We supply teaching equipment to colleges that run courses in control engineering. Their students need a two-wheel self-balancing robot for the bench and the classroom floor: one that they can program, push, load and knock over. It must stay upright and drive by its own control, notice an obstacle ahead, show its state to a person standing over it, and take wireless commands. Students reload the program with the robot fully assembled, and swap a flat battery without tools. They also fit sensors of their own at the front. The colleges already own 12.6 V chargers with a 5.5 x 2.1 mm barrel plug.

The robot works indoors on dry, hard floors. It will fall in both directions while students tune it, and people will lean on it when it stands on a bench.

The maker is a small workshop for electromechanical teaching equipment. It pays for dedicated moulds only where at least 3,000 like pieces a year are needed, and one person assembles each robot with hand tools.

| Need | Target or limit |
|---|---|
| Yearly volume | 2,000 |
| Width x depth x height, to fit the storage trays | 200 x 80 x 170 mm at most |
| Mass without payload | 1.4 kg at most |
| Payload on top, centred | 0.3 kg |
| Travel speed | 0.7 m/s |
| Recovery with payload | from a 15 degree lean |
| Supply | 11.1 V nominal |
| Running time at 14 W average | 2 h |
| Hand leaning on the middle of the top | 100 N down, no damage |
| Fall on its back | 150 N sideways at the top edge, no lasting bend |
| Stalled wheel | 0.4 N m, no damage |
| Places for a student's sensor | two M3 holes at the front |

The designer's answer:

**What the brief asks of the machine**

The robot is an inverted pendulum: the wheels must keep driving under the body's centre of mass. I allow 1.3 kg for the robot, of which about 1.1 kg tilts, with its centre an estimated 37 mm above the axle. The top is 117 mm above the axle, so a payload 20 mm tall has its centre at 127 mm. At 15 degrees the tipping moment is 9.81 x (1.1 x 0.037 + 0.3 x 0.127) x sin 15 = 0.20 N m, or 0.10 N m a wheel. A hand on top puts (100 + 12.8) / 2 = 56 N on each wheel.

**Decisions**

1. **Drive without backlash: a stepper directly on each wheel.** A small geared motor with 2 degrees of play would let a 67 mm wheel roll 1.2 mm freely at each reversal, exactly where a balancing robot lives. It would also need an encoder. A 1.8 degree stepper at sixteen microsteps moves the floor contact 210 / 3,200 = 0.066 mm a pulse, and the controller counts the pulses. The price is mass: the two motors weigh 0.59 kg, almost half the robot.
   - The motor is a NEMA 17, 42.3 mm square and 41 mm long, holding 0.4 N m at 1.5 A. The drivers are set to 1.06 A rms to keep it cooler. That leaves an expected 0.28 N m holding and 0.2 N m at 200 rpm, against the 0.10 N m needed.

2. **Wheel size: 67 mm.** At 200 rpm this gives 0.7 m/s. An 80 mm wheel, the depth limit, would cut the push at 0.2 N m from 6 N to 5 N and lift everything by 6.5 mm. At 67 mm the motors still clear the floor by 12 mm.

3. **Where the battery goes: above the motors.** The pack is 95 x 60 x 25.5 mm. Between the motors' rear caps there are 30 mm. Laying the pack there with its 60 mm side across means moving the motors apart by 30 mm, which makes the robot 210 mm wide. On edge with its length fore and aft, it is deeper than 80 mm. On end it fits the gap, but its 95 mm height cuts through the deck that joins the motors. So it lies on a deck over the motors, and the electronics go above it.

4. **An open tower of three decks.** A folded box would be stiffer, but it would close off the pack, plugs and program socket. Three decks on corner posts leave all sides open. The lower two are 123 x 66 x 3 mm, the cover 123 x 70 x 10 mm.
   - The 30 mm lower posts hold 1.5 mm of pad and 25.5 mm of pack. The screws above the pack have 0.8 mm heads, so 2.2 mm remain to peel it up and slide it out.
   - The 40 mm upper posts hold the board on its 10 mm standoffs, with the upright ultrasonic module reaching 39.5 mm.
   - The base deck is aluminium 5052, because it carries the motors. The middle deck is black acrylic, which insulates under the solder joints. The cover is clear acrylic, so the display can be read through it.
   - The cover's thickness is for the leaning hand. At 3 mm it would reach the ultrasonic module at about 7 N and sag 7 mm under 100 N. At 10 mm it sags 7 x (3 / 10)³ = 0.2 mm, with 0.5 mm to the module, and bends with about 3 MPa.

5. **Motor brackets: 2.5 mm aluminium angles.** The deck lies 31 mm above the axle, which leaves 2.8 mm between the tips of the foot screws and the motor. Under the hand load, 56 N acts 26.5 mm outside the outer screw row: 1,480 N mm on 35.2 mm of net width gives 40 MPa. The alloy yields near 190 MPa.

6. **Wheel joint.** A brass coupler takes the 5 mm shaft. Two M3 set screws press on its flat, and a 12 mm hexagon drives the rim. At 0.4 N m the screws' 2 mm tips share about 400 / 1 = 400 N. The rim's hub is dished 9.5 mm inward, so its floor lies within 0.5 mm of the tyre's middle and the M4 screw head is recessed. The tyre's middle is 23 mm outside the middle of the front bearing. The hand load bends the 5 mm shaft with 56 x 23 = 1,290 N mm, or 105 MPa. Its C45 steel yields above 300 MPa.

7. **Tyres that stay on without glue.** The beads are moulded smaller and wider than the rim's channels, so they stretch on and are nipped. A foam ring backs the tread.

8. **Electronics that students can replace.** Controller, display, motion sensor, radio and ultrasonic sensor are bought modules on pin sockets. The two driver chips are soldered to the carrier board under one heat sink. USB-C faces the front, and a debug header stands under a notch in the cover. The slide switch cuts the supply to both drivers and serves as the only stop.

9. **Leads that survive a fall.** Each motor has a four-wire lead that rises behind the pack. Notches 4 mm deep in both black decks keep the wires inside the rear edge. The battery lead rises at the right end and loops down through the cover to its plug, which pulls out by hand.

**Making, at 2,000 a year**

- Decks: laser-cut. The base deck is also countersunk and anodised; the acrylic keeps its film on.
- Brackets, 4,000: laser-cut, bent, then drilled and countersunk, and anodised.
- Couplers, 4,000: turned from hexagon brass, reamed and tapped.
- Rims, 4,000: moulded in ABS, with two slides for the bead channels, then coated.
- Tyres, 4,000: natural rubber, moulded on a loose mandrel.
- Foam rings: cut from tube.
- Heat sink: sawn from a finned aluminium extrusion and cross-cut.
- Carrier board: four-layer FR4, 100 x 60 x 1.6 mm.
- Bought: motors, cased battery pack with protection board and charging socket, modules, connectors, steel posts, brass board standoffs, screws.

**Assembly and service**

1. Screw the brackets under the base deck, then the motors to the brackets.
2. Fit the couplers with both set screws on the flat, using thread locker on these and the motor screws only. It cracks acrylic and ABS.
3. Add the lower posts and the hook-and-loop pads.
4. Screw the board standoffs to the middle deck, set it on the posts and clamp it with the upper posts.
5. Screw down the finished carrier board. Slide in the pack from the front.
6. Plug in motors, modules and battery.
7. Fit the foam and tyres to the rims, screw on the wheels, then fit the cover.

M3 screws through acrylic get 0.06 N m: about 100 N over a board standoff's 10 mm² contact is 10 MPa. The M4 posts and cover screws get 0.2 N m: about 250 N over a post's 27 mm² is 9 MPa.

**Check against the brief**

| Target | Verdict |
|---|---|
| 200 x 80 x 170 mm | Met: 180.4 x 70.5 x 153.6 mm over tyres, cover and screw heads |
| 1.4 kg | To be weighed: an estimated 1.3 kg, only 0.1 kg below the limit |
| 0.3 kg payload | Met: the cover sags less than 0.01 mm, with 0.5 mm to the sensor below |
| 0.7 m/s | Met by calculation at 200 rpm; motor torque there to be tested |
| 15 degree recovery | Torque met, 0.10 of 0.2 N m; balance tuning to be tested |
| 11.1 V and the colleges' chargers | Met: three cells in series, 5.5 x 2.1 mm socket |
| 2 h at 14 W | To be tested: 11.1 x 2.6 / 14 = 2.06 h at the full rated capacity, with almost no reserve for an ageing pack, so the pack needs 18650 cells of more than 2.6 Ah |
| 100 N hand | Met by calculation: the cover sags 0.2 mm of the 0.5 mm above the ultrasonic module; brackets see 40 of 190 MPa and shafts 105 of 300 MPa |
| 150 N fall | Open: the posts see 210 of 400 MPa only if the middle deck is rigid. If not, their end screws see about 390 MPa and must be class 8.8; drops must also show that the acrylic holds the posts |
| 0.4 N m stall | Shaft met: 400 N mm twists it with 16 of about 170 MPa in shear; the set screws' hold on the flat, the ABS hub and the tyre's grip on its rim to be tested |
| Tool-free battery change | Met by layout: plug and pack come out by hand; the force needed is to be tested, and so is the grip on the plug, whose loop lies almost 6 mm below the cover's top |
| Program with cover on | Met: USB-C or debug header |
| Obstacle, display, wireless | Parts in place: ultrasonic module at the front, display under the clear cover, Bluetooth module; their work under a control program is to be tested |
| Two M3 places at the front | Met: two holes 48 mm apart in the base deck, with low heads under the pack |
| 2,000 a year, tooling limit | Met: moulds only for rims and tyres, 4,000 each |

The fall load puts 37.5 N on each upper post. With both ends held, its stud sees 37.5 x 20 = 750 N mm. On the 2.5 mm core of an M3 stud that would be about 490 MPa, far beyond brass, which I would expect to yield from about 75 N. So upper and lower posts are M4, in drawn steel that yields at 400 MPa or more: on a 3.3 mm core the same moment gives about 210 MPa. To carry their 7 mm hexagons, all three decks reach 4 mm beyond the posts' centres, as the radio's notch leaves no room inward. The sum takes the acrylic as rigid, but the 3 mm middle deck hardly keeps the posts from turning. They then bend as one 73 mm column, and the cover and base screws see 37.5 x 36.5 = 1,370 N mm, or about 390 MPa. Ordinary class 4.8 screws yield near 340 MPa, so class 8.8 must be specified, which the parts list doesn't do yet. Drop tests must then show that the acrylic holds the posts without a set.

Students will tip the robot forward too. The sensor's cans stand 1.8 mm beyond the lower decks, and would land first under a cover of the same depth. The cover's front edge therefore reaches 4 mm beyond these decks, 2.2 mm ahead of the cans, and takes the fall. The module unplugs and is treated as a spare. Driver temperature under the heat sink is also still to be tested.

design.py (build123d, millimetres) builds the pieces and their assembly, and ends with product, the parts list, where each made piece names the folder of its shop programs. Its other words: bodies: what moves as one, the first standing still; joins: how the copies of a body hold; joints: a tree, each at 0 in the pose drawn; holds_by: the pair that keeps a setting, or hand, or load; stops: copies that meet at the end of a range; rolls: how it runs on the floor; cables: drawn only; order: each copy with the way it comes from, and how far; show: about six seconds of the product at work; along: threaded on before the wire is fixed; carries: the load of its use; yearly: how many are made in a year; spec: the ratings, loads, sizes and flows of such a product; drives: what moves each axis; tools: tool points with their payload; balances: it walks, flies, swims or balances. Part 1 of 2:

FILE: design.py
"""Two-wheel self-balancing robot with direct stepper drive. The axle lies along x; the sonar looks toward -y."""
import math

from build123d import *


STANDING = (Align.CENTER, Align.CENTER, Align.MIN)
HANGING = (Align.CENTER, Align.CENTER, Align.MAX)
SIDES = (-1, 1)  # left, right

# Metric threads
M3, M3_PITCH, M3_CORE, M3_CLEAR = 3, 0.5, 2.5, 3.4
M4, M4_PITCH, M4_CORE, M4_CLEAR = 4, 0.7, 3.3, 4.3
DRILL_POINT = 118

# Decks
DECK_L, DECK_W, DECK_T, DECK_R = 123, 66, 3, 3
COVER_T, COVER_REACH = 10, 4  # stiff under a leaning hand; its front edge lands before the sonar's cans
DECK_HOLE = 3.2
POST_X, POST_Y = 115, 58  # between the corner posts
BOARD_HOLES_X, BOARD_HOLES_Y = 90, 54
STRAP_SLOT_L, STRAP_SLOT_W, STRAP_SLOTS_Y = 24, 3, 54
WINDOW_L, WINDOW_W, WINDOWS_X = 32, 11, 81  # the middle deck's openings
SPARE_HOLES = [(0, -17), (0, 17), (-45, 20), (45, 20), (-45, -20), (45, -20)]
ACCESSORY_HOLES = [(-24, -28), (24, -28)]  # along the base deck's front edge
TIE_SLOT_L, TIE_SLOTS_X = 7, 47
NOTCH_R, PLUG_NOTCH_R = 1.5, 4
# The cover's notches as (x0, y0, x1, y1, corner): for the radio, the battery plug and a lead on the debug header
COVER_NOTCHES = [(-66, 6, -47, 25, NOTCH_R), (39, -19, 66, 5, PLUG_NOTCH_R), (20, 24, 37, 38, NOTCH_R)]
LEAD_NOTCH_W, LEAD_NOTCH_DEPTH = 12, 4  # so that the decks don't pinch the motor leads when the robot falls on its back
COUNTERSINK, HEAD_SUNK = 6.8, 0.04  # ISO 10642 M3

# Standoffs
POST_AF, BOARD_POST_AF, POST_CHAMFER = 7, 4.7, 0.3  # M4 posts between the decks, M3 under the board
LOWER_POST, UPPER_POST, BOARD_POST = 30, 40, 10
POST_THREAD, POST_DRILLED = 7.5, 9.5
STUD_L, STUD_PLAIN = 8, 1.5  # the thread runs out inside the middle deck
LOW_HEAD_D, LOW_HEAD_H, LOW_HEAD_KEY, LOW_SCREW_L = 6, 0.8, 1.5, 8  # the screws over the battery leave it 2.2 to lift off its pads

# Motor: NEMA 17 flange
MOTOR_SQ, MOTOR_HOLES, PILOT_D, PILOT_H = 42.3, 31, 22, 2
FRONT_CAP, STACK, REAR_CAP = 8, 23, 10
MOTOR_L = FRONT_CAP + STACK + REAR_CAP
CAP_CORNER, STACK_CORNER = 4, 6.3
REAR_EYE_D, TIE_HEAD_D, TIE_HEAD_SUNK = 9, 6.2, 2.8
BOSS_W, BOSS_H = 16, 4
MOTOR_FACE_X = 56
SHAFT_D, SHAFT_PLAY, SHAFT_FLAT, SHAFT_L, FLAT_L = 5, 0.02, 2, 15, 11  # ordered short, since the dished wheel leaves no room for 20
ROTOR_D, AIR_GAP, ROTOR_TEETH, MAGNET_T = 24, 0.15, 50, 2
YOKE_D, POLES, POLE_W, SHOE_T, SHOE_GAP = 35, 8, 3.6, 1.3, 2
COIL_W, COIL_T, COIL_HEAD = 8.4, 3, 3.5
BEARING_D, BEARING_W, BEARING_RACE, WAVE_T = 16, 5, 8.5, 0.5  # size 625
FRONT_BEARING_Z, REAR_BEARING_Z = -4.5, -38
TIE_L = 33
PH_W, PH_T, PH_PITCH, PH_WALL = 13.2, 3.8, 2, 0.6  # JST PH six-way
PH_Z = -MOTOR_L + REAR_CAP / 2 + 1
PH_FLOOR, PH_PLUG_L = 20.5, 7
PH_WAYS, PH_COIL_PINS = 6, (1, 4, 3, 6)  # the ends of one coil, then of the other, as pins 1 to 4 of the board's socket take them

# Motor bracket
BRACKET_T, BRACKET_W, BRACKET_BEND, BRACKET_CORNER = 2.5, 42, 2.5, 4
BRACKET_RISE = 31  # from the axle to the base deck
FOOT_L = 25
FOOT_HOLES_X, FOOT_HOLES_Y = (50.5, 38.5), 32
PILOT_HOLE = 22.6  # round the NEMA 17 pilot

# Wheel
TYRE_R, TYRE_W = 33.5, 26.4
WHEEL_FACE_X = 90
RIM_W, FLANGE_R, FLANGE_T = 26, 26.9, 1.5
BARREL_R, BORE_R, BORE_DRAFT, BORE_WAIST = 24.7, 23, 0.25, 3
BEAD_W, BEAD_RIB_R, BEAD_RIB_T, FLANK = 2.6, 26, 1.1, 0.2  # the rim's channels
BEAD_STRETCH, BEAD_NIP = 0.8, 0.4  # the beads as moulded are so much smaller in radius, and wider, than their channels
SPOKES, SPOKE_TURN, SPOKE_DRAFT = 10, 18, 2
SPOKE_ROOT_W, SPOKE_TIP_W = 3.2, 4.7
DISH, HUB_FLOOR, HUB_R = 9.5, 3, 8.8
SPOKE_FRONT = [(6.2, -DISH - 0.3), (14, -3.7), (BORE_R + 0.8, -0.1)]
SPOKE_BACK = [(HUB_R - 0.8, -DISH - HUB_FLOOR + 0.2), (15, -6), (BORE_R + 0.8, -2.8)]
HEX_AF, HEX_PLAY, SOCKET_DEPTH = 12, 0.2, 5  # 12 mm model-car wheel hexagon
TREAD_DEPTH, CARCASS, CROWN_DROP, SHOULDER_Z = 1, 1.6, 0.4, 10
TREAD_PITCHES, SHOULDER_SHIFT = 24, 4.5  # degrees by which the shoulder blocks lead the middle ones
# One half of a tread pitch as (round the tyre, along the axle); the other half is the same, turned by 180 degrees
MIDDLE_BLOCK = [(-3, -6.6), (-3.8, -5.8), (-3.8, 1.8), (-0.6, 1.8), (-0.5, -2.2), (0.3, -3), (3.7, -3), (3.7, -4.2), (1.3, -6.6)]
MIDDLE_SIPE = [(1, -5.2), (1, -4.4), (-1.7, -4.4), (-1.7, 0), (-2.5, 0), (-2.5, -5.2)]
SHOULDER_RIB = [(3.6, -12.9), (3.6, -8.7), (2.6, -7.7), (-2.6, -7.7), (-3.6, -8.7), (-3.6, -12.9), (-2.4, -12.9), (-2.4, -9.1), (2.4, -9.1), (2.4, -12.9)]
SHOULDER_STUD = [(1.6, -12.9), (1.6, -9.9), (-1.6, -9.9), (-1.6, -12.9), (-0.4, -12.9), (-0.4, -11.2), (0.4, -11.2), (0.4, -12.9)]
FOAM_D, FOAM_WALL, FOAM_W = 61, 6.5, 15

# Coupler
COUPLER_L, COUPLER_D, COUPLER_ROUND, COUPLER_CHAMFER = 18, 11.5, 12, 0.5
COUPLER_BORE_L, COUPLER_PILOT, COUPLER_DRILLED = 12, 4.9, 12.5
SET_SCREWS_Z, SET_SCREW_L = (3.5, 8.5), 4

# Battery pack
CASE_L, CASE_W, CASE_H, CASE_R, CASE_BEVEL, CASE_DRAFT = 95, 60, 25.5, 3, 1.5, 1
CASE_WALL, LIP_T, LIP_H, LIP_PLAY, SEAM = 1.9, 0.8, 1.5, 0.2, 0.3
RIB_T, CRADLES_X, TRAY_RIB_H, LID_RIB_H = 1.2, 40, 6, 3.5
CELL_D, CELL_L, CELL_PITCH, CELL_BAY = 18.4, 65, 18.6, 18.7  # IEC 18650
CELL_END_PLAY, CELL_SHOULDER, INSULATOR_T = 0.6, 1.2, 0.25
CUSHION_L, CUSHION_W, CUSHION_T = 30, 50, 2.4  # the lid squeezes it onto the cells by a quarter
CASE_SCREWS_X, CASE_SCREW_D, CASE_SCREW_PITCH, CASE_SCREW_L, CASE_SCREW_SEAT = 81, 2.2, 0.8, 9.5, -1.5
TRAY_BOSS_D, HEAD_WELL_D, CASE_SCREW_CLEAR, LID_BOSS_D, PILOT_BORE = 6.8, 4.6, 2.5, 4.6, 1.7
STRIP_T, STRIP_W, LINK_L, TAB_L, TAB_Y = 0.15, 6, 24, 11, 16  # the end tabs stop short of the middle cell
TAIL_L, TAIL_W, TAIL_PLAY, TAB_TAIL_Y = 4.7, 3, 0.1, 12  # each strip's solder tail, clear of the cells' caps
BARRIER_L, BARRIER_H = 44, 12  # fish paper between the strips and the protection board
GUARD_L, GUARD_H, GUARD_T, GUARD_X, GUARD_GRIP, GUARD_PLAY = 54.4, 21.4, 1.2, 35.8, 4, 0.3  # the protection board
JACK_X, JACK_D, JACK_OUT = -39.5, 10, 2  # 5.5 x 2.1 panel socket
JACK_NECK, JACK_BODY, JACK_IN, JACK_PLAY = 7, 9, 13, 0.2  # its square neck is caught between tray and lid
GROMMET_Y, GROMMET_D, GROMMET_NECK, GROMMET_OUT, GROMMET_NIP, LEAD_D = 14, 8, 6, 4, 0.4, 3.5
PAD_L, PAD_W, PAD_T, PADS_X = 40, 10, 1.5, 56  # two strips of low-profile hook and loop, as mated

# Carrier board and what stands on it, as (x, y) from its middle
BOARD_L, BOARD_W, BOARD_T, BOARD_R = 100, 60, 1.6, 1.5
PITCH, PIN, PIN_HOLE, PIN_TAIL, PIN_L = 2.54, 0.64, 1, 3, 6  # 0.1 inch headers
SOCKET_H, SPACER_H = 8.5, 2.5
SOLDER_JOINT = (0.85, 0.3, 1.4)  # radius at the foot and at the tip, height
GRIP = 0.04  # by which a socket's contacts are tight on their pins
MODULE_LIFT, MODULE_T = 12.3, 1.6  # underside of the controller and the IMU above the board
DRIVERS_AT, DRIVER_L, DRIVER_W, DRIVER_H = [(-40, -5), (-22, -5)], 9.7, 4.4, 1.2  # HTSSOP-28
SINK_AT, SINK_L, SINK_W, SINK_H, SINK_BASE = (-29.6, -5.5), 40, 14, 8, 2
TAPE_T = 0.25  # under the whole sink, so that it can't touch the small parts beside the drivers
FINS, FIN_T, OUTER_FIN_T, SERRATIONS, SERRATION_PITCH, SERRATION_DEPTH = 4, 1.1, 1.3, 5, 1.1, 0.3
CROSS_CUTS, CROSS_CUT_W, CROSS_CUT_PITCH = 9, 1.5, 4
CONTROLLER_AT, CONTROLLER_L, CONTROLLER_W, CONTROLLER_PINS, CONTROLLER_ROWS = (15, 5), 52, 45, 15, 18 * PITCH
CONTROLLER_R = 2
DISPLAY_AT, DISPLAY_L, DISPLAY_W, DISPLAY_T, DISPLAY_PINS, DISPLAY_ROW_Y = (15.5, -3), 28, 27, 1, 7, -12
DISPLAY_SOCKET_H = 7
USB_X, BUTTONS_AT, JUMPER_AT, DEBUG_AT = 30.5, [(-2.5, 21), (4.5, 21)], (14.5, 23.5), (25.8, 26.2)
IMU_CAPACITORS_AT = [(-46, 18), (-41, 9)]
IMU_AT, IMU_L, IMU_W, IMU_PINS, IMU_ROW_X = (-40.5, 16), 16, 21, 8, 6.5
RADIO_X, RADIO_Y, RADIO_W, RADIO_H, RADIO_T, RADIO_PINS = -54, 16, 15.5, 38, 1.2, 6
RADIO_DROP, SLEEVE_H, SLEEVE_WALL = 0.5, 32, 0.3
SONAR_AT, SONAR_L, SONAR_H, SONAR_T, SONAR_PINS = (-3.7, -20.3), 45, 20, 1.2, 4
SONAR_RISE = 17.9  # middle of the cans above the board
CAN_D, CAN_L, CAN_MOUTH, CANS_X = 16, 12, 13, 26
SWITCH_AT, SWITCH_L, SWITCH_W, SWITCH_H = (21.3, -22.2), 13, 6.6, 6.5
SWITCH_PITCH, SWITCH_PIN, SWITCH_HOLE, KNOB, KNOB_L, THROW = 4.7, 1.2, 1.5, 4, 4.5, 3
TEE_AT, TEE_L, TEE_W, TEE_H = (46, -8), 7.5, 14, 7  # T (Deans) connector
TEE_PITCH, BLADE_W, BLADE_T, BLADE_H, BLADE_TURNS = 7, 4, 1.6, 7, (0, 90)  # the crosswise blade is plus
TEE_SLOT_L, TEE_SLOT_W = 5.2, 2  # plated slots for the T connector's flat tabs
PLUG_H, BOOT_D, BOOT_NECK_D, BOOT_RISE, BOOT_BEND, BOOT_DROP = 10.5, 5.5, 7.5, 16.5, 6.5, 7
XH_X, XH_Y, XH_PITCH, XH_PINS = 21, 17.3, 2.5, 4  # JST XH side entry, set in so that the wires turn down inside the decks' edge
XH_L, XH_H, XH_FRONT, XH_BACK, XH_WALL, XH_PLUG_L = 12.4, 6.1, 9.2, 2.3, 0.8, 7.5
# The user key, a right-angle 6 x 6 tactile switch at the rear edge, measured from its contact pins
KEY_AT, KEY_W, KEY_H, KEY_FRONT, KEY_BACK = (5, 25.5), 7.3, 7.2, 2.6, 3.2
KEY_PINS_X, KEY_LUGS_X, KEY_LUGS_Y, KEY_HOLE = 4.5, 7, -2.5, 1.3
PLUNGER_D, PLUNGER_Z, PLUNGER_TIP, PLUNGER_FOOT, KEY_TRAVEL = 3.5, 4, 5.85, 1, 0.25
BULK_AT, SERIAL_AT = (-24.7, 10.3), (-35.6, -25.5)  # the bulk capacitor and the four-pin header
SPARE_PADS_AT, SPARE_PITCH, SPARE_HOLE = (34.7, -25.5), 5, 1.2  # two bare pads on the switched supply
WIRE_D, WIRE_LANE = 1.2, 1.5

# Levels above the floor
AXLE_Z = TYRE_R
BASE_Z = AXLE_Z + BRACKET_RISE
MIDDLE_Z = BASE_Z + DECK_T + LOWER_POST
COVER_Z = MIDDLE_Z + DECK_T + UPPER_POST
BOARD_Z = MIDDLE_Z + DECK_T + BOARD_POST
BOARD_TOP = BOARD_Z + BOARD_T
MODULE_TOP = BOARD_TOP + MODULE_LIFT + MODULE_T
BATTERY_Z = BASE_Z + DECK_T + PAD_T + CASE_H / 2
COUPLER_X = WHEEL_FACE_X - DISH - HUB_FLOOR - COUPLER_L


def corners(length, width):
    return [(x * length / 2, y * width / 2) for x in SIDES for y in SIDES]


def row(at, count, pitch=PITCH, along=(1, 0)):
    return [(at[0] + along[0] * pitch * (k - (count - 1) / 2), at[1] + along[1] * pitch * (k - (count - 1) / 2)) for k in range(count)]


def point_length(diameter):
    """The height of a twist drill's cone."""
    return diameter / 2 / math.tan(math.radians(DRILL_POINT / 2))


FOOT_HOLES = [(side * x, y * FOOT_HOLES_Y / 2) for side in SIDES for x in FOOT_HOLES_X for y in SIDES]
CASE_SCREWS = row((0, 0), 2, CASE_SCREWS_X)
CONTROLLER_ROWS_AT = [(CONTROLLER_AT[0] + side * CONTROLLER_ROWS / 2, CONTROLLER_AT[1] - 1) for side in SIDES]
IMU_ROW_AT = (IMU_AT[0] + IMU_ROW_X, IMU_AT[1])
RADIO_ROW_AT = (-BOARD_L / 2 + SOCKET_H + 1.5, RADIO_Y)
TEE_BLADES = [Pos(*at) * Rot(0, 0, turn) for at, turn in zip(row((0, 0), 2, TEE_PITCH, along=(0, 1)), BLADE_TURNS)]
KEY_PINS = row((0, 0), 2, KEY_PINS_X) + row((0, KEY_LUGS_Y), 2, KEY_LUGS_X)
# Through-hole parts of the carrier board: the places of their pins from pin 1 on, and the drill.
# The GY-521 lies chip up with its header toward +x, so its pin 1, VCC, is at the front.
PIN_ROWS = {
    "controller": (row(CONTROLLER_ROWS_AT[0], CONTROLLER_PINS, along=(0, -1)) + row(CONTROLLER_ROWS_AT[1], CONTROLLER_PINS, along=(0, 1)), PIN_HOLE),
    "imu": (row(IMU_ROW_AT, IMU_PINS, along=(0, 1)), PIN_HOLE),
    "radio": (row(RADIO_ROW_AT, RADIO_PINS, along=(0, -1)), PIN_HOLE),
    "sonar": (row(SONAR_AT, SONAR_PINS), PIN_HOLE),
    "switch": (row(SWITCH_AT, 3, SWITCH_PITCH), SWITCH_HOLE),
    "battery": (row(TEE_AT, 2, TEE_PITCH, along=(0, 1)), TEE_SLOT_W),
    "key": ([(KEY_AT[0] + x, KEY_AT[1] + y) for x, y in KEY_PINS], KEY_HOLE),
    "spare": (row(SPARE_PADS_AT, 2, SPARE_PITCH), SPARE_HOLE),
    "left motor": (row((-XH_X, XH_Y), XH_PINS, XH_PITCH), PIN_HOLE),
    "right motor": (row((XH_X, XH_Y), XH_PINS, XH_PITCH), PIN_HOLE),
}


# ---------------------------------------------------------------- frame

def deck_outline(reach=0):
    """What the three decks share: the outline, the post holes and two strap slots. The front edge can reach further out."""
    with BuildSketch() as outline:
        with Locations((0, -reach / 2)):
            RectangleRounded(DECK_L, DECK_W + reach, DECK_R)
        with Locations(corners(POST_X, POST_Y)):
            Circle(M4_CLEAR / 2, mode=Mode.SUBTRACT)
        with GridLocations(0, STRAP_SLOTS_Y, 1, 2):
            SlotOverall(STRAP_SLOT_L, STRAP_SLOT_W, mode=Mode.SUBTRACT)
    return outline.sketch


def notched_outline():
    """The two black decks let the motor leads pass at the rear."""
    with BuildSketch() as outline:
        add(deck_outline())
        with Locations(row((0, DECK_W / 2), 2, 2 * XH_X)):
            RectangleRounded(LEAD_NOTCH_W, 2 * LEAD_NOTCH_DEPTH, NOTCH_R, mode=Mode.SUBTRACT)
    return outline.sketch


def make_base_deck():
    with BuildPart() as deck:
        extrude(notched_outline(), DECK_T)
        with Locations(Plane.XY.offset(DECK_T)):
            with Locations(corners(BOARD_HOLES_X, BOARD_HOLES_Y) + ACCESSORY_HOLES):
                Hole(DECK_HOLE / 2)
            with Locations(FOOT_HOLES):
                CounterSinkHole(M3_CLEAR / 2, COUNTERSINK / 2, counter_sink_angle=90)
    return deck.part


def make_middle_deck():
    with BuildPart() as deck:
        extrude(notched_outline(), DECK_T)
        with BuildSketch():
            with Locations(corners(BOARD_HOLES_X, BOARD_HOLES_Y) + SPARE_HOLES):
                Circle(DECK_HOLE / 2)
            with GridLocations(WINDOWS_X, 0, 2, 1):
                SlotOverall(WINDOW_L, WINDOW_W, rotation=90)
        extrude(amount=DECK_T, mode=Mode.SUBTRACT)
    return deck.part


def make_cover():
    with BuildPart() as cover:
        extrude(deck_outline(COVER_REACH), COVER_T)
        with BuildSketch():
            for x0, y0, x1, y1, corner in COVER_NOTCHES:
                with Locations(((x0 + x1) / 2, (y0 + y1) / 2)):
                    RectangleRounded(x1 - x0, y1 - y0, corner)
            with GridLocations(TIE_SLOTS_X, 0, 2, 1):
                SlotOverall(TIE_SLOT_L, STRAP_SLOT_W)
        extrude(amount=COVER_T, mode=Mode.SUBTRACT)
    return cover.part


def make_bracket():
    """The motor's axis is z, the outer face z = 0, and the foot lies toward +x."""
    with BuildPart() as bracket:
        with BuildSketch(Plane.XZ) as section:
            inside = BRACKET_RISE - BRACKET_T
            Polygon((-BRACKET_W / 2, 0), (BRACKET_RISE, 0), (BRACKET_RISE, FOOT_L), (inside, FOOT_L), (inside, BRACKET_T), (-BRACKET_W / 2, BRACKET_T), align=None)
            fillet(section.vertices().sort_by_distance((inside, BRACKET_T))[0], BRACKET_BEND)
            fillet(section.vertices().sort_by_distance((BRACKET_RISE, 0))[0], BRACKET_BEND + BRACKET_T)
        extrude(amount=BRACKET_W / 2, both=True)
        fillet(bracket.edges().filter_by(Axis.Z).group_by(Axis.X)[0] + bracket.edges().filter_by(Axis.X).group_by(Axis.Z)[-1], BRACKET_CORNER)
        with Locations(Rot(180, 0, 0)):
            Hole(PILOT_HOLE / 2, BRACKET_T)
            with Locations(corners(MOTOR_HOLES, MOTOR_HOLES)):
                CounterSinkHole(M3_CLEAR / 2, COUNTERSINK / 2, BRACKET_T, 90)
        with BuildSketch(Plane.YZ.offset(inside)):
            with Locations([(y, MOTOR_FACE_X + BRACKET_T - x) for x, y in FOOT_HOLES if x > 0]):
                Circle(M3_CLEAR / 2)
        extrude(amount=BRACKET_T, mode=Mode.SUBTRACT)
    return bracket.part


def hexagon_bar(across_flats, length, bevel):
    """A length of hexagon bar standing on z = 0, its corners turned off at both ends."""
    corner = across_flats / math.sqrt(3) + 0.05
    with BuildPart() as bar:
        with BuildSketch():
            RegularPolygon(across_flats / 2, 6, major_radius=False)
        extrude(amount=length)
        with BuildSketch(Plane.XZ):
            Polygon((0, 0), (corner - bevel, 0), (corner, bevel), (corner, length - bevel), (corner - bevel, length), (0, length), align=None)
        revolve(axis=Axis.Z, mode=Mode.INTERSECT)
    return bar.part


def tapped_hole(mouth, way):
    """The half section of a post's blind M4 hole."""
    steps = [(0, 0), (M4 / 2, 0), (M4 / 2, POST_THREAD), (M4_CORE / 2, POST_THREAD), (M4_CORE / 2, POST_DRILLED), (0, POST_DRILLED + point_length(M4_CORE))]
    with BuildSketch(Plane.XZ) as section:
        Polygon(*[(r, mouth + way * depth) for r, depth in steps], align=None)
    return section.sketch


def make_lower_standoff():
    with BuildPart() as post:
        add(hexagon_bar(POST_AF, LOWER_POST, POST_CHAMFER))
        revolve(tapped_hole(0, 1), Axis.Z, mode=Mode.SUBTRACT)
        revolve(tapped_hole(LOWER_POST, -1), Axis.Z, mode=Mode.SUBTRACT)
    return post.part


def make_upper_standoff():
    with BuildPart() as post:
        add(hexagon_bar(POST_AF, UPPER_POST, POST_CHAMFER))
        revolve(tapped_hole(UPPER_POST, -1), Axis.Z, mode=Mode.SUBTRACT)
        Cylinder(M4 / 2, STUD_L, align=HANGING)
        chamfer(post.edges().sort_by(Axis.Z)[0], POST_CHAMFER)
    return post.part


def make_board_standoff():
    with BuildPart() as post:
        add(hexagon_bar(BOARD_POST_AF, BOARD_POST, POST_CHAMFER))
        Hole(M3 / 2)
    return post.part


# ---------------------------------------------------------------- wheel

def make_coupler():
    """The motor's end is z = 0. Both set screws stand at +x, on the shaft's flat."""
    with BuildPart() as coupler:
        add(hexagon_bar(HEX_AF, COUPLER_L, 2 * COUPLER_CHAMFER))
        with BuildSketch(Plane.XZ):
            Polygon((COUPLER_D / 2 - COUPLER_CHAMFER, 0), (HEX_AF, 0), (HEX_AF, COUPLER_ROUND), (COUPLER_D / 2, COUPLER_ROUND), (COUPLER_D / 2, COUPLER_CHAMFER), align=None)
            Polygon((0, 0), (SHAFT_D / 2 + POST_CHAMFER, 0), (SHAFT_D / 2, POST_CHAMFER), (SHAFT_D / 2, COUPLER_BORE_L), (COUPLER_PILOT / 2, COUPLER_BORE_L), (COUPLER_PILOT / 2, COUPLER_DRILLED),
                    (M4 / 2, COUPLER_DRILLED + point_length(COUPLER_PILOT - M4)), (M4 / 2, COUPLER_L), (0, COUPLER_L), align=None)
        revolve(axis=Axis.Z, mode=Mode.SUBTRACT)
        with Locations([Pos(0, 0, z) * Rot(0, 90, 0) for z in SET_SCREWS_Z]):
            with Locations((0, 0, SHAFT_FLAT - 0.1)):
                Cylinder(M3 / 2, COUPLER_D, align=STANDING, mode=Mode.SUBTRACT)
    return coupler.part


def dished_spoke():
    """One spoke along +x."""
    root = SPOKE_FRONT[0][0]
    with BuildPart() as spoke:
        with BuildSketch(Plane.XY.offset(-DISH - HUB_FLOOR)):
            Polygon((root - 1, -SPOKE_ROOT_W / 2), (BARREL_R, -SPOKE_TIP_W / 2), (BARREL_R, SPOKE_TIP_W / 2), (root - 1, SPOKE_ROOT_W / 2), align=None)
        extrude(amount=DISH + HUB_FLOOR, taper=SPOKE_DRAFT)
        with BuildSketch(Plane.XZ):
            with BuildLine():
                ThreePointArc(*SPOKE_FRONT)
                Line(SPOKE_FRONT[-1], SPOKE_BACK[-1])
                ThreePointArc(*SPOKE_BACK)
                Polyline(SPOKE_BACK[0], (root, SPOKE_BACK[0][1]), SPOKE_FRONT[0])
            make_face()
        revolve(axis=Axis.Z, mode=Mode.INTERSECT)
    return spoke.part


def make_rim():
    """The outer face is z = 0."""
    rib = FLANGE_T + BEAD_W
    edge = [(FLANGE_R - 0.4, 0), (FLANGE_R, 0.4), (FLANGE_R, FLANGE_T - FLANK), (BARREL_R, FLANGE_T), (BARREL_R, rib),
            (BEAD_RIB_R, rib + FLANK / 2), (BEAD_RIB_R, rib + BEAD_RIB_T), (BARREL_R, rib + BEAD_RIB_T + FLANK / 2)]
    hub_end = -DISH - HUB_FLOOR - SOCKET_DEPTH
    with BuildPart() as rim:
        with BuildSketch(Plane.XZ):
            Polygon(*[(r, -z) for r, z in edge], *[(r, z - RIM_W) for r, z in reversed(edge)], (BORE_R + BORE_DRAFT, -RIM_W), (BORE_R, -BORE_WAIST), (BORE_R + BORE_DRAFT, 0), align=None)
            Polygon((M4_CLEAR / 2, -DISH), (M4_CLEAR / 2, hub_end), (HUB_R - 0.2, hub_end), (HUB_R, -DISH - HUB_FLOOR), (HUB_R - 0.2, -DISH), align=None)
        revolve(axis=Axis.Z)
        with PolarLocations(0, SPOKES, SPOKE_TURN):
            add(dished_spoke())
        with BuildSketch(Plane.XY.offset(hub_end)):
            RegularPolygon((HEX_AF + HEX_PLAY) / 2, 6, major_radius=False)
        extrude(amount=SOCKET_DEPTH, taper=0.6, mode=Mode.SUBTRACT)
        chamfer(rim.faces().filter_by(Plane.XY).filter_by_position(Axis.Z, hub_end - 0.1, hub_end + 0.1)[0].inner_wires()[0].edges(), 0.4)
    return rim.part


def tread_pitch():
    """The blocks of one tread pitch, about +x."""
    half, crown = TYRE_W / 2, TYRE_R - CROWN_DROP
    with BuildPart() as pitch:
        for flip in (0, 180):
            with BuildSketch(Plane.YZ.rotated((flip, 0, 0))):
                Polygon(*MIDDLE_BLOCK, align=None)
                Polygon(*MIDDLE_SIPE, align=None, mode=Mode.SUBTRACT)
            with BuildSketch(Plane.YZ.rotated((0, 0, -SHOULDER_SHIFT)).rotated((flip, 0, 0))):
                Polygon(*SHOULDER_RIB, align=None)
                Polygon(*SHOULDER_STUD, align=None)
        extrude(amount=TYRE_R + 1)
        with BuildSketch(Plane.XZ):
            with BuildLine():
                top = ThreePointArc((crown, -SHOULDER_Z), (TYRE_R, 0), (crown, SHOULDER_Z))
                for way, end in ((-1, 0), (1, 1)):
                    TangentArc(top @ end, (TYRE_R - 2.4, way * half), tangent=way * (top % end))
                    Polyline((TYRE_R - 2.4, way * half), (TYRE_R - 3.4, way * half), (TYRE_R - TREAD_DEPTH - CARCASS / 2, way * (SHOULDER_Z - 2)), (TYRE_R - TREAD_DEPTH - CARCASS / 2, 0))
            make_face()
        revolve(axis=Axis.Z, mode=Mode.INTERSECT)
    return pitch.part


def tyre_section():
    """The carcass under the tread, with beads that sit in the rim's two channels."""
    half, floor = TYRE_W / 2, TYRE_R - TREAD_DEPTH
    bead, inside = RIM_W / 2 - FLANGE_T, floor - CARCASS
    grooves = [(floor, 0), (floor, 5), (floor - CROWN_DROP, SHOULDER_Z), (floor - 1.1, half - 1.1), (floor - 1.9, half - 0.2)]
    seat = [(FLANGE_R + 0.1, RIM_W / 2), (FLANGE_R + 0.1, bead + FLANK), (BARREL_R - BEAD_STRETCH, bead), (BARREL_R - BEAD_STRETCH, bead - BEAD_W - BEAD_NIP), (BEAD_RIB_R, bead - BEAD_W - BEAD_NIP)]
    lining = [(floor - 4, half - 2.4), (inside - 1.2, half - 2.4), (inside - 0.3, SHOULDER_Z - 0.6), (inside, 5), (inside, 0)]
    with BuildSketch(Plane.XZ) as section:
        with BuildLine():
            Polyline(*grooves)
            ThreePointArc(grooves[-1], (floor - 3.4, half), seat[0])
            Polyline(*seat, *lining)
            mirror(about=Plane.XZ)
        make_face()
    return section.sketch


def tyre_sector():
    """One pitch of the tyre, from +x on."""
    step = 360 / TREAD_PITCHES
    with BuildPart() as sector:
        revolve(tyre_section().rotate(Axis.Z, -2 * step), Axis.Z, 5 * step)
        with PolarLocations(0, 3, -step / 2, 3 * step):
            add(tread_pitch())
        with BuildSketch(Plane.XZ):
            with Locations((TYRE_R, 0)):
                Rectangle(TYRE_R, 2 * TYRE_W)
        revolve(axis=Axis.Z, revolution_arc=step, mode=Mode.INTERSECT)
    return sector.part


def make_tyre():
    """Its middle is z = 0."""
    with BuildPart() as tyre:
        with PolarLocations(0, TREAD_PITCHES):
            add(tyre_sector())
    return tyre.part


def make_tyre_foam():
    with BuildPart() as foam:
        Cylinder(FOAM_D / 2, FOAM_W)
        Hole(FOAM_D / 2 - FOAM_WALL)
    return foam.part


# ---------------------------------------------------------------- stepper motor, bought whole: the flange is z = 0, the socket looks toward +y

def motor_square(corner):
    with BuildSketch() as square:
        Rectangle(MOTOR_SQ, MOTOR_SQ)
        chamfer(square.vertices(), corner)
        fillet(square.vertices(), 2)
    return square.sketch


def make_motor_front_cap():
    with BuildPart() as cap:
        extrude(motor_square(CAP_CORNER), -FRONT_CAP)
        Cylinder(PILOT_D / 2, PILOT_H, align=STANDING)
        with BuildSketch(Plane.XZ):
            Polygon((0, PILOT_H), (REAR_EYE_D / 2, PILOT_H), (REAR_EYE_D / 2, FRONT_BEARING_Z + BEARING_W), (BEARING_D / 2, FRONT_BEARING_Z + BEARING_W), (BEARING_D / 2, FRONT_BEARING_Z),
                    (PILOT_D / 2, FRONT_BEARING_Z), (PILOT_D / 2, -3), (YOKE_D / 2 + 0.5, -3), (YOKE_D / 2 + 0.5, -FRONT_CAP), (0, -FRONT_CAP), align=None)
        revolve(axis=Axis.Z, mode=Mode.SUBTRACT)
        with Locations(corners(MOTOR_HOLES, MOTOR_HOLES)):
            Hole(M3 / 2)
    return cap.part


def make_motor_rear_cap():
    inner, seat = REAR_CAP - MOTOR_L, REAR_BEARING_Z - WAVE_T
    with BuildPart() as cap:
        with BuildSketch(Plane.XY.offset(-MOTOR_L)):
            add(motor_square(CAP_CORNER))
            with Locations((0, MOTOR_SQ / 2)):
                Rectangle(BOSS_W, 2 * BOSS_H)
        extrude(amount=REAR_CAP)
        with BuildSketch(Plane.XZ):
            Polygon((0, -MOTOR_L), (REAR_EYE_D / 2, -MOTOR_L), (REAR_EYE_D / 2, seat), (BEARING_D / 2, seat), (BEARING_D / 2, REAR_BEARING_Z + BEARING_W),
                    (PILOT_D / 2, REAR_BEARING_Z + BEARING_W), (PILOT_D / 2, 3 - MOTOR_L), (YOKE_D / 2 + 0.5, 3 - MOTOR_L), (YOKE_D / 2 + 0.5, inner), (0, inner), align=None)
        revolve(axis=Axis.Z, mode=Mode.SUBTRACT)
        with Locations(Plane.XY.offset(-MOTOR_L).location * Rot(180, 0, 0)):
            with Locations(corners(MOTOR_HOLES, MOTOR_HOLES)):
                CounterBoreHole(M3_CLEAR / 2, TIE_HEAD_D / 2, TIE_HEAD_SUNK)
        with Locations((0, PH_FLOOR - PH_WALL + BOSS_H, PH_Z)):
            Box(PH_W + 2 * PH_WALL, 2 * BOSS_H, PH_T + 2 * PH_WALL, mode=Mode.SUBTRACT)
    return cap.part


def make_motor_stator():
    bore = ROTOR_D / 2 + AIR_GAP
    with BuildPart() as stator:
        with BuildSketch(Plane.XY.offset(-FRONT_CAP)):
            add(motor_square(STACK_CORNER))
            Circle(YOKE_D / 2, mode=Mode.SUBTRACT)
            Circle(bore + SHOE_T)
            with PolarLocations(YOKE_D / 4 + 1, POLES):
                Rectangle(YOKE_D / 2, POLE_W)
            with PolarLocations(bore, POLES, start_angle=180 / POLES):
                Rectangle(4 * SHOE_T, SHOE_GAP, mode=Mode.SUBTRACT)
            Circle(bore, mode=Mode.SUBTRACT)
            with Locations(corners(MOTOR_HOLES, MOTOR_HOLES)):
                Circle(M3_CLEAR / 2, mode=Mode.SUBTRACT)
        extrude(amount=-STACK)
    return stator.part


def make_motor_winding():
    """Eight coils, linked behind the stack."""
    radius, middle = ROTOR_D / 2 + AIR_GAP + SHOE_T + 0.2, -FRONT_CAP - STACK / 2
    with BuildPart() as winding:
        with BuildSketch(*[Plane(Rot(0, 0, k * 360 / POLES) * Plane.YZ.offset(radius).location) for k in range(POLES)]):
            with Locations((0, middle)):
                RectangleRounded(COIL_W, STACK + 2 * COIL_HEAD, COIL_HEAD)
                Rectangle(POLE_W, STACK, mode=Mode.SUBTRACT)
        extrude(amount=COIL_T)
        with BuildSketch(Plane.XY.offset(middle - STACK / 2 - COIL_HEAD / 2)):
            Circle(radius + COIL_T - 1)
            Circle(radius + 1, mode=Mode.SUBTRACT)
        extrude(amount=-1)
    return winding.part


def make_motor_rotor():
    """The shaft with two toothed stacks, half a tooth apart, and the disc magnet between them."""
    middle = -FRONT_CAP - STACK / 2
    with BuildPart() as rotor:
        with BuildSketch(Plane.XZ):
            Polygon((0, 1.5 - MOTOR_L), (SHAFT_D / 2, 1.5 - MOTOR_L), (SHAFT_D / 2, REAR_BEARING_Z + BEARING_W), (BEARING_RACE / 2 - 0.5, REAR_BEARING_Z + BEARING_W), (BEARING_RACE / 2 - 0.5, FRONT_BEARING_Z),
                    (SHAFT_D / 2, FRONT_BEARING_Z), (SHAFT_D / 2, PILOT_H), ((SHAFT_D - SHAFT_PLAY) / 2, PILOT_H), ((SHAFT_D - SHAFT_PLAY) / 2, SHAFT_L - 0.4), (SHAFT_D / 2 - 0.4, SHAFT_L), (0, SHAFT_L), align=None)
        revolve(axis=Axis.Z)
        with Locations((0, 0, middle)):
            Cylinder(ROTOR_D / 2 - 1.5, MAGNET_T)
        for way in SIDES:
            with BuildSketch(Plane.XY.offset(middle + way * MAGNET_T / 2)):
                Circle(ROTOR_D / 2)
                with PolarLocations(ROTOR_D / 2, ROTOR_TEETH, start_angle=way * 90 / ROTOR_TEETH):
                    Circle(0.45, mode=Mode.SUBTRACT)
            extrude(amount=way * (STACK - MAGNET_T) / 2)
        with Locations((SHAFT_FLAT + 1, 0, SHAFT_L)):
            Box(2, SHAFT_D, FLAT_L, align=HANGING, mode=Mode.SUBTRACT)
    return rotor.part


def ring(outside, bore, height):
    with BuildPart() as part:
        Cylinder(outside / 2, height, align=STANDING)
        Hole(bore / 2)
    return part.part


def make_bearing_outer_ring():
    return ring(BEARING_D, BEARING_RACE + 0.1, BEARING_W)


def make_bearing_inner_ring():
    return ring(BEARING_RACE, SHAFT_D, BEARING_W)


def make_motor_wave_washer():
    return ring(BEARING_D - 0.2, BEARING_D - 4, WAVE_T)


def make_motor_tie_screw():
    return pan_screw(M3, TIE_L, 5.2, 2.2)


def ph_housing(oversize):
    """The six-way plug's body, with its key."""
    with BuildPart() as housing:
        with Locations((0, PH_FLOOR + PH_PLUG_L / 2, PH_Z)):
            Box(PH_W + oversize, PH_PLUG_L, PH_T)
            with Locations((0, 0, PH_WALL / 2)):
                Box(4 * PH_PITCH, PH_PLUG_L, PH_T + PH_WALL)
    return housing.part


def make_motor_socket():
    depth = MOTOR_SQ / 2 + BOSS_H - PH_FLOOR + PH_WALL
    with BuildPart() as socket:
        with Locations((0, PH_FLOOR - PH_WALL + depth / 2, PH_Z)):
            Box(PH_W + 2 * PH_WALL, depth, PH_T + 2 * PH_WALL)
        add(ph_housing(0), mode=Mode.SUBTRACT)
    return socket.part


def make_motor_plug():
    with BuildPart() as plug:
        add(ph_housing(GRIP))
        with Locations((0, PH_FLOOR + PH_PLUG_L - 0.5, PH_Z)):
            Box(PH_W + 2 * PH_WALL, 1, PH_T)
    return plug.part


# ---------------------------------------------------------------- battery pack, bought whole: the seam is z = 0

def case_outline(inset=0, way=1):
    with BuildSketch(Plane((0, 0, 0), (1, 0, 0), (0, 0, way))) as outline:
        RectangleRounded(CASE_L - 2 * inset, CASE_W - 2 * inset, CASE_R - inset)
    return outline.sketch


def case_body(way):
    """The outside of the tray (way = -1) or of the lid (way = 1)."""
    with BuildPart() as body:
        extrude(case_outline(0, way), CASE_H / 2, taper=CASE_DRAFT)
        chamfer(body.faces().sort_by(Axis.Z)[0 if way < 0 else -1].edges(), CASE_BEVEL)
    return body.part


def case_room(way):
    with BuildPart() as room:
        extrude(case_outline(CASE_WALL, way), CASE_H / 2 - CASE_WALL, taper=CASE_DRAFT)
        fillet(room.faces().sort_by(Axis.Z)[0 if way < 0 else -1].edges(), 0.8)
    return room.part


def case_floor(way):
    """A plane inside the floor of the tray or the roof of the lid, which looks toward the seam."""
    return Plane((0, 0, way * (CASE_H / 2 - CASE_WALL / 2)), (1, 0, 0), (0, 0, -way))


def case_shell(way):
    """What tray and lid share: walls, cradles and end stops for the cells, and slots for the protection board."""
    with BuildPart() as shell:
        add(case_body(way))
        add(case_room(way), mode=Mode.SUBTRACT)
        with BuildSketch(case_floor(way)):
            with GridLocations(CRADLES_X, 0, 2, 1):
                Rectangle(RIB_T, CASE_W - CASE_WALL)
            with GridLocations(CELL_L + RIB_T + CELL_END_PLAY, 0, 2, 1):
                Rectangle(RIB_T, 2 * CELL_PITCH + 4)
            with Locations((GUARD_X, 0)):
                with GridLocations(GUARD_T + RIB_T + GUARD_PLAY, CASE_W - CASE_WALL - GUARD_GRIP, 2, 2):
                    Rectangle(RIB_T, GUARD_GRIP)
        extrude(amount=TRAY_RIB_H if way < 0 else LID_RIB_H, taper=CASE_DRAFT / 2)
        with BuildSketch(Plane.YZ):
            with GridLocations(CELL_PITCH, 0, 3, 1):
                Circle(CELL_BAY / 2)
        extrude(amount=CRADLES_X / 2 + RIB_T, both=True, mode=Mode.SUBTRACT)
    return shell.part


def case_ports(way):
    """A square notch for the charging socket and a half-round one for the grommet, open across the seam."""
    notch, nipped = JACK_NECK + JACK_PLAY, GROMMET_NECK - GROMMET_NIP
    with BuildPart() as ports:
        with BuildSketch(Plane.XZ.offset(-CASE_W / 2 - 1)):
            with Locations((JACK_X, 0)):
                Rectangle(notch, notch)
        with BuildSketch(Plane.YZ.offset(CASE_L / 2 - CASE_WALL - 1)):
            with Locations((GROMMET_Y, -way * nipped / 2)):
                SlotCenterToCenter(nipped, nipped, rotation=90)
        extrude(amount=CASE_WALL + 2)
    return ports.part


def make_battery_tray():
    with BuildPart() as tray:
        add(case_shell(-1))
        with BuildSketch():
            add(case_outline(CASE_WALL - LIP_T))
            add(case_outline(CASE_WALL), mode=Mode.SUBTRACT)
        extrude(amount=LIP_H)
        add(case_ports(-1), mode=Mode.SUBTRACT)
        with BuildSketch(case_floor(-1)):
            with Locations(CASE_SCREWS):
                Circle(TRAY_BOSS_D / 2 + 0.2)
        extrude(amount=(CASE_H - CASE_WALL) / 2 + SEAM, taper=CASE_DRAFT)
        with Locations([(x, y, CASE_SCREW_SEAT) for x, y in CASE_SCREWS]):
            Cone(HEAD_WELL_D / 2 + 0.2, HEAD_WELL_D / 2, CASE_H / 2, align=HANGING, mode=Mode.SUBTRACT)
            Cylinder(CASE_SCREW_CLEAR / 2, CASE_H / 2, align=STANDING, mode=Mode.SUBTRACT)
    return tray.part


def make_battery_lid():
    with BuildPart() as lid:
        add(case_shell(1))
        extrude(case_outline(CASE_WALL - LIP_T - LIP_PLAY), LIP_H, mode=Mode.SUBTRACT)
        split(bisect_by=Plane.XY.offset(SEAM))
        add(case_ports(1), mode=Mode.SUBTRACT)
        with BuildSketch(case_floor(1)):
            with Locations(CASE_SCREWS):
                Circle(LID_BOSS_D / 2 + 0.1)
        extrude(amount=(CASE_H - CASE_WALL) / 2 - SEAM, taper=CASE_DRAFT / 2)
        with Locations([(x, y, SEAM) for x, y in CASE_SCREWS]):
            Cone(PILOT_BORE / 2 + 0.05, PILOT_BORE / 2 - 0.05, CASE_H / 2 - CASE_WALL - SEAM, align=STANDING, mode=Mode.SUBTRACT)
    return lid.part


def make_cell():
    with BuildPart() as cell:
        Cylinder(CELL_D / 2, CELL_L - CELL_SHOULDER, align=STANDING)
        chamfer(cell.edges().filter_by(GeomType.CIRCLE), 0.4)
        Cylinder(3.3, CELL_L, align=STANDING)
    return cell.part


def make_cell_insulator():
    """It keeps the strip on the plus pole off the can's shoulder, which is minus."""
    return ring(CELL_D - 1, 8, INSULATOR_T)


def make_cell_cushion():
    return block(CUSHION_L, CUSHION_W, CUSHION_T)


def nickel_strip(length, tail_y):
    """Its tail is folded out from the upper edge, toward +x."""
    with BuildPart() as strip:
        Box(STRIP_T, length, STRIP_W)
        with Locations(((TAIL_L - STRIP_T) / 2, tail_y, STRIP_W / 2)):
            Box(TAIL_L, TAIL_W, STRIP_T, align=HANGING)
    return strip.part


def make_cell_link():
    return nickel_strip(LINK_L, 0)


def make_cell_tab():
    return nickel_strip(TAB_L, TAB_Y - TAB_TAIL_Y)


def tail_slots():
    """Where the tails of the two nearer strips pass the barrier and the protection board."""
    with BuildSketch(Plane.YZ) as slots:
        with Locations([(y, (STRIP_W - STRIP_T) / 2) for y in (-TAB_TAIL_Y, CELL_PITCH / 2)]):
            Rectangle(TAIL_W + 2 * TAIL_PLAY, STRIP_T + 2 * TAIL_PLAY)
    return slots.sketch


def make_cell_barrier():
    with BuildPart() as barrier:
        Box(INSULATOR_T, BARRIER_L, BARRIER_H)
        extrude(tail_slots(), GUARD_T, both=True, mode=Mode.SUBTRACT)
    return barrier.part


def make_protection_board():
    """It stands on the tray's floor. Tails and wires pass through it, and are soldered on its outer face before it goes into the case."""
    with BuildPart() as board:
        with Locations((0, 0, CASE_WALL - CASE_H / 2)):
            Box(GUARD_T, GUARD_L, GUARD_H, align=STANDING)
        with Locations([(GUARD_T / 2 + 0.75, y, -4) for y in (-20, -14, -8, 8, 14, 20)]):
            Box(1.5, 5, 4)
        extrude(tail_slots(), GUARD_T, both=True, mode=Mode.SUBTRACT)
    return board.part


def make_charging_socket():
    """The wall's outside is z = 0. Flange and body hold it along its axis, and the square neck against turning."""
    wall = CASE_WALL + JACK_PLAY
    with BuildPart() as socket:
        Cylinder(JACK_D / 2, JACK_OUT, align=STANDING)
        Box(JACK_NECK, JACK_NECK, wall, align=HANGING)
        with Locations((0, 0, -wall)):
            Box(JACK_BODY, JACK_BODY, JACK_IN - wall, align=HANGING)
        with BuildSketch(Plane.XZ):
            Polygon((0, JACK_OUT), (2.85, JACK_OUT), (2.85, JACK_OUT - 9), (1, JACK_OUT - 9), (1, JACK_OUT - 1), (0, JACK_OUT - 1), align=None)
        revolve(axis=Axis.Z, mode=Mode.SUBTRACT)
    return socket.part


def make_grommet():
    with BuildPart() as grommet:
        with BuildSketch(Plane.XZ):
            Polygon((LEAD_D / 2, -CASE_WALL - 1.6), (GROMMET_D / 2, -CASE_WALL - 1.6), (GROMMET_D / 2, -CASE_WALL - 0.1), (GROMMET_NECK / 2, -CASE_WALL - 0.1), (GROMMET_NECK / 2, 0),
                    (GROMMET_D / 2, 0), (GROMMET_D / 2, 1.5), (LEAD_D / 2 + 1, GROMMET_OUT), (LEAD_D / 2, GROMMET_OUT), align=None)
        revolve(axis=Axis.Z)
    return grommet.part


def make_battery_pad():
    with BuildPart() as pad:
        with BuildSketch():
            RectangleRounded(PAD_W, PAD_L, DECK_R)
        extrude(amount=PAD_T)
    return pad.part


def make_battery_plug():
    """The lead's T plug in its sleeve, which turns over in the cover's notch."""
    with BuildPart() as plug:
        with BuildSketch():
            RectangleRounded(TEE_L + 0.4, TEE_W + 0.4, 1)
        extrude(amount=PLUG_H)
        fillet(plug.edges().group_by(Axis.Z)[-1], 0.8)
        with BuildSketch(Plane.XY.offset(PLUG_H)):
            SlotOverall(TEE_W - 3, BOOT_NECK_D - 1.3, rotation=90)
        with BuildSketch(Plane.XY.offset(BOOT_RISE)):
            SlotOverall(BOOT_NECK_D, BOOT_D + 0.4, rotation=90)
        loft()
        with BuildLine(Plane.XZ) as loop:
            bend = ThreePointArc((0, BOOT_RISE), (BOOT_BEND, BOOT_RISE + BOOT_BEND), (2 * BOOT_BEND, BOOT_RISE))
            Line(bend @ 1, (2 * BOOT_BEND, BOOT_RISE - BOOT_DROP))
        with BuildSketch(Plane.XY.offset(BOOT_RISE)):
            Circle(BOOT_D / 2)
        sweep(path=loop.line)
        extrude(tee_blades(BLADE_T - GRIP), BLADE_H, mode=Mode.SUBTRACT)
    return plug.part


# ---------------------------------------------------------------- carrier board; its parts stand on z = 0

def make_carrier_board():
    with BuildPart() as board:
        with BuildSketch():
            RectangleRounded(BOARD_L, BOARD_W, BOARD_R)
            with Locations(corners(BOARD_HOLES_X, BOARD_HOLES_Y)):
                Circle(DECK_HOLE / 2, mode=Mode.SUBTRACT)
            for places, drill in PIN_ROWS.values():
                with Locations(places):
                    Circle(drill / 2, mode=Mode.SUBTRACT)
            with Locations([Pos(*TEE_AT) * blade for blade in TEE_BLADES]):
                SlotOverall(TEE_SLOT_L, TEE_SLOT_W, mode=Mode.SUBTRACT)
        extrude(amount=BOARD_T)
    return board.part


def make_driver_chip():
    with BuildPart() as chip:
        Box(DRIVER_W, DRIVER_L, DRIVER_H, align=STANDING)
        with GridLocations(DRIVER_W + 1, 0.65, 2, 14):
            Box(1, 0.25, 0.3, align=STANDING)
    return chip.part


def sink_profile():
    """The extrusion as (across, up): straight fins, the outer two serrated."""
    edge, gap = SINK_W / 2, (SINK_W - 2 * OUTER_FIN_T - (FINS - 2) * FIN_T) / (FINS - 1)
    flank = [(edge, 0)]
    for k in range(SERRATIONS):
        z = SINK_BASE + k * SERRATION_PITCH
        flank += [(edge, z + 0.2), (edge - SERRATION_DEPTH, z + 0.55), (edge, z + 0.9)]
    flank.append((edge, SINK_H))
    gaps = []
    for k in range(FINS - 1):
        y = edge - OUTER_FIN_T - k * (gap + FIN_T)
        gaps += [(y, SINK_H), (y, SINK_BASE), (y - gap, SINK_BASE), (y - gap, SINK_H)]
    return flank + gaps + [(-y, z) for y, z in reversed(flank)]

def make_heat_sink():
    with BuildPart() as sink:
        with BuildSketch(Plane.YZ):
            Polygon(*sink_profile(), align=None)
        extrude(amount=SINK_L / 2, both=True)
        with Locations([(x, y, SINK_BASE) for x, y in row((0, 0), CROSS_CUTS, CROSS_CUT_PITCH)]):
            Box(CROSS_CUT_W, SINK_W + 2, SINK_H, align=STANDING, mode=Mode.SUBTRACT)
    return sink.part


def make_thermal_tape():
    return block(SINK_L, SINK_W, TAPE_T)


def socket_strip(pins, height=SOCKET_H, tail=PIN_TAIL):
    with BuildPart() as strip:
        Box(pins * PITCH, PITCH, height, align=STANDING)
        with Locations([(x, y, height) for x, y in row((0, 0), pins)]):
            Box(PIN - GRIP, PIN - GRIP, PIN_L + 0.3, align=HANGING, mode=Mode.SUBTRACT)
        if tail:
            with Locations(row((0, 0), pins)):
                Cylinder(PIN_HOLE / 2 - 0.1, tail, align=HANGING)
    return strip.part


def pin_strip(pins, height):
    """A module's header: its spacer stands on the socket at z = 0."""
    with BuildPart() as strip:
        Box(pins * PITCH, PITCH, height, align=STANDING)
        with Locations(row((0, 0), pins)):
            Box(PIN, PIN, PIN_L, align=HANGING)
    return strip.part


def make_controller_socket():
    return socket_strip(CONTROLLER_PINS)


def make_imu_socket():
    return socket_strip(IMU_PINS)


def make_sonar_socket():
    return socket_strip(SONAR_PINS)


def make_radio_socket():
    """A right-angle socket, open toward -x; its tails stand at x = 0."""
    with BuildPart() as socket:
        with Locations((-1.5 - SOCKET_H / 2, 0)):
            Box(SOCKET_H, RADIO_PINS * PITCH, PITCH, align=STANDING)
        with Locations([(x, y, PITCH / 2) for x, y in row((0, 0), RADIO_PINS, along=(0, 1))]):
            with Locations((-1.5 - SOCKET_H, 0)):
                Box(2 * PIN_L + 0.6, PIN - GRIP, PIN - GRIP, mode=Mode.SUBTRACT)
            with Locations((-0.6, 0)):
                Box(2.2, 0.9, PIN)
            Cylinder(PIN_HOLE / 2 - 0.1, PIN_TAIL + PITCH / 2, align=HANGING)
    return socket.part


def make_lead_socket():
    """Open toward +y, with two keyways in its roof."""
    with BuildPart() as socket:
        with Locations((0, (XH_FRONT - XH_BACK) / 2)):
            Box(XH_L, XH_FRONT + XH_BACK, XH_H, align=STANDING)
        with Locations((0, XH_FRONT - XH_PLUG_L / 2 + 1)):
            add(xh_housing(0), mode=Mode.SUBTRACT)
        with Locations(row((0, 0), XH_PINS, XH_PITCH)):
            Cylinder(PIN_HOLE / 2 - 0.1, PIN_TAIL, align=HANGING)
    return socket.part


def make_lead_plug():
    return xh_housing(GRIP)


def xh_housing(oversize):
    with BuildPart() as plug:
        with Locations((0, 0, XH_WALL)):
            Box(XH_L - 2 * XH_WALL + oversize, XH_PLUG_L, XH_H - 2 * XH_WALL, align=STANDING)
            with GridLocations(3 * XH_PITCH, 0, 2, 1):
                Box(1, XH_PLUG_L, XH_H - XH_WALL, align=STANDING)
    return plug.part


def tee_blades(thickness):
    with BuildSketch() as blades:
        with Locations(TEE_BLADES):
            Rectangle(BLADE_W, thickness)
    return blades.sketch


def make_battery_socket():
    """The blades run through the body, and end below it as flat solder tabs."""
    with BuildPart() as socket:
        with BuildSketch():
            RectangleRounded(TEE_L, TEE_W, 0.8)
        extrude(amount=TEE_H)
        extrude(tee_blades(BLADE_T), TEE_H + BLADE_H)
        extrude(tee_blades(BLADE_T), -PIN_TAIL)
    return socket.part


def make_switch_body():
    with BuildPart() as body:
        Box(SWITCH_L, SWITCH_W, SWITCH_H, align=STANDING)
        with Locations((0, 0, SWITCH_H / 2)):
            Box(KNOB + THROW + 3, SWITCH_W - 1, KNOB + 0.1, mode=Mode.SUBTRACT)
            with Locations((0, -SWITCH_W / 2)):
                Box(KNOB + THROW, 2, KNOB + 0.1, mode=Mode.SUBTRACT)
        with Locations(row((0, 0), 3, SWITCH_PITCH)):
            Cylinder(SWITCH_PIN / 2, PIN_TAIL, align=HANGING)
    return body.part


def make_switch_knob():
    with BuildPart() as knob:
        with Locations((0, 0, SWITCH_H / 2)):
            Box(KNOB + 2.8, SWITCH_W - 1.1, KNOB)
            with Locations((0, -(SWITCH_W / 2 + KNOB_L) / 2)):
                Box(KNOB, SWITCH_W / 2 + KNOB_L, KNOB)
    return knob.part


def plunger(play, travel):
    """The user key's plunger along +y, or the room for it."""
    stem, foot = PLUNGER_D / 2 + play, PLUNGER_D / 2 + 0.5 + play
    with BuildPart() as part:
        with BuildSketch(Plane.XY.offset(PLUNGER_Z)):
            Polygon((0, -travel), (foot, -travel), (foot, PLUNGER_FOOT), (stem, PLUNGER_FOOT), (stem, PLUNGER_TIP), (0, PLUNGER_TIP), align=None)
        revolve(axis=Axis((0, 0, PLUNGER_Z), (0, 1, 0)))
    return part.part


def make_user_key_body():
    with BuildPart() as body:
        with Locations((0, (KEY_FRONT - KEY_BACK) / 2)):
            Box(KEY_W, KEY_FRONT + KEY_BACK, KEY_H, align=STANDING)
        add(plunger(0.1, KEY_TRAVEL), mode=Mode.SUBTRACT)
        with Locations(KEY_PINS):
            Cylinder(KEY_HOLE / 2 - 0.15, PIN_TAIL, align=HANGING)
    return body.part


def make_user_key_plunger():
    return plunger(0, 0)


# ---------------------------------------------------------------- plug-in modules, each bought whole

def module_board(length, width, thickness, holes=(), corner=1):
    """A module's board, whose top is z = 0."""
    with BuildPart() as board:
        with BuildSketch():
            RectangleRounded(length, width, corner)
            with Locations(holes):
                if holes:
                    Circle(1, mode=Mode.SUBTRACT)
        extrude(amount=-thickness)
    return board.part


def block(length, width, height):
    with BuildPart() as part:
        Box(length, width, height, align=STANDING)
    return part.part


def make_controller_board():
    with BuildPart() as board:
        add(module_board(CONTROLLER_L, CONTROLLER_W, MODULE_T, corner=CONTROLLER_R))
        with Locations([(x - CONTROLLER_AT[0], y - CONTROLLER_AT[1]) for x, y in PIN_ROWS["controller"][0]]):
            Cone(*SOLDER_JOINT, align=STANDING)
    return board.part


def make_controller_header():
    return pin_strip(CONTROLLER_PINS, MODULE_LIFT - SOCKET_H)


def make_controller_chip():
    return block(7, 7, 1.4)  # LQFP-48


def make_usb_socket():
    """USB-C receptacle, open toward -y."""
    with BuildPart() as socket:
        with BuildSketch(Plane.XZ):
            with Locations((0, 1.6)):
                SlotOverall(8.9, 3.2)
        extrude(amount=-7.3)
        with BuildSketch(Plane.XZ):
            with Locations((0, 1.6)):
                SlotOverall(8.3, 2.6)
                Rectangle(6.7, 0.7, mode=Mode.SUBTRACT)
        extrude(amount=-6.2, mode=Mode.SUBTRACT)
    return socket.part


def make_push_button():
    with BuildPart() as button:
        Box(6, 6, 3.6, align=STANDING)
        Cylinder(1.75, 6, align=STANDING)
        with Locations(corners(4.4, 4.4)):
            Cylinder(0.5, 4.2, align=STANDING)
    return button.part


def make_boot_jumper():
    return block(2 * PITCH, 2 * PITCH, SOCKET_H)


def make_debug_header():
    with BuildPart() as header:
        Box(4 * PITCH, PITCH, SPACER_H, align=STANDING)
        with Locations(row((0, 0), 4)):
            Box(PIN, PIN, SPACER_H + PIN_L, align=STANDING)
    return header.part


def make_display_socket():
    return socket_strip(DISPLAY_PINS, DISPLAY_SOCKET_H, 0)


def make_display_header():
    return pin_strip(DISPLAY_PINS, SPACER_H)


def make_display_board():
    return module_board(DISPLAY_L, DISPLAY_W, DISPLAY_T, corners(DISPLAY_L - 4, DISPLAY_W - 4))


def make_display_glass():
    return block(26.7, 19.3, 1.5)  # 0.96 inch OLED


def make_imu_board():
    return module_board(IMU_L, IMU_W, MODULE_T, [(2.5 - IMU_L / 2, y * (IMU_W / 2 - 2.5)) for y in SIDES])
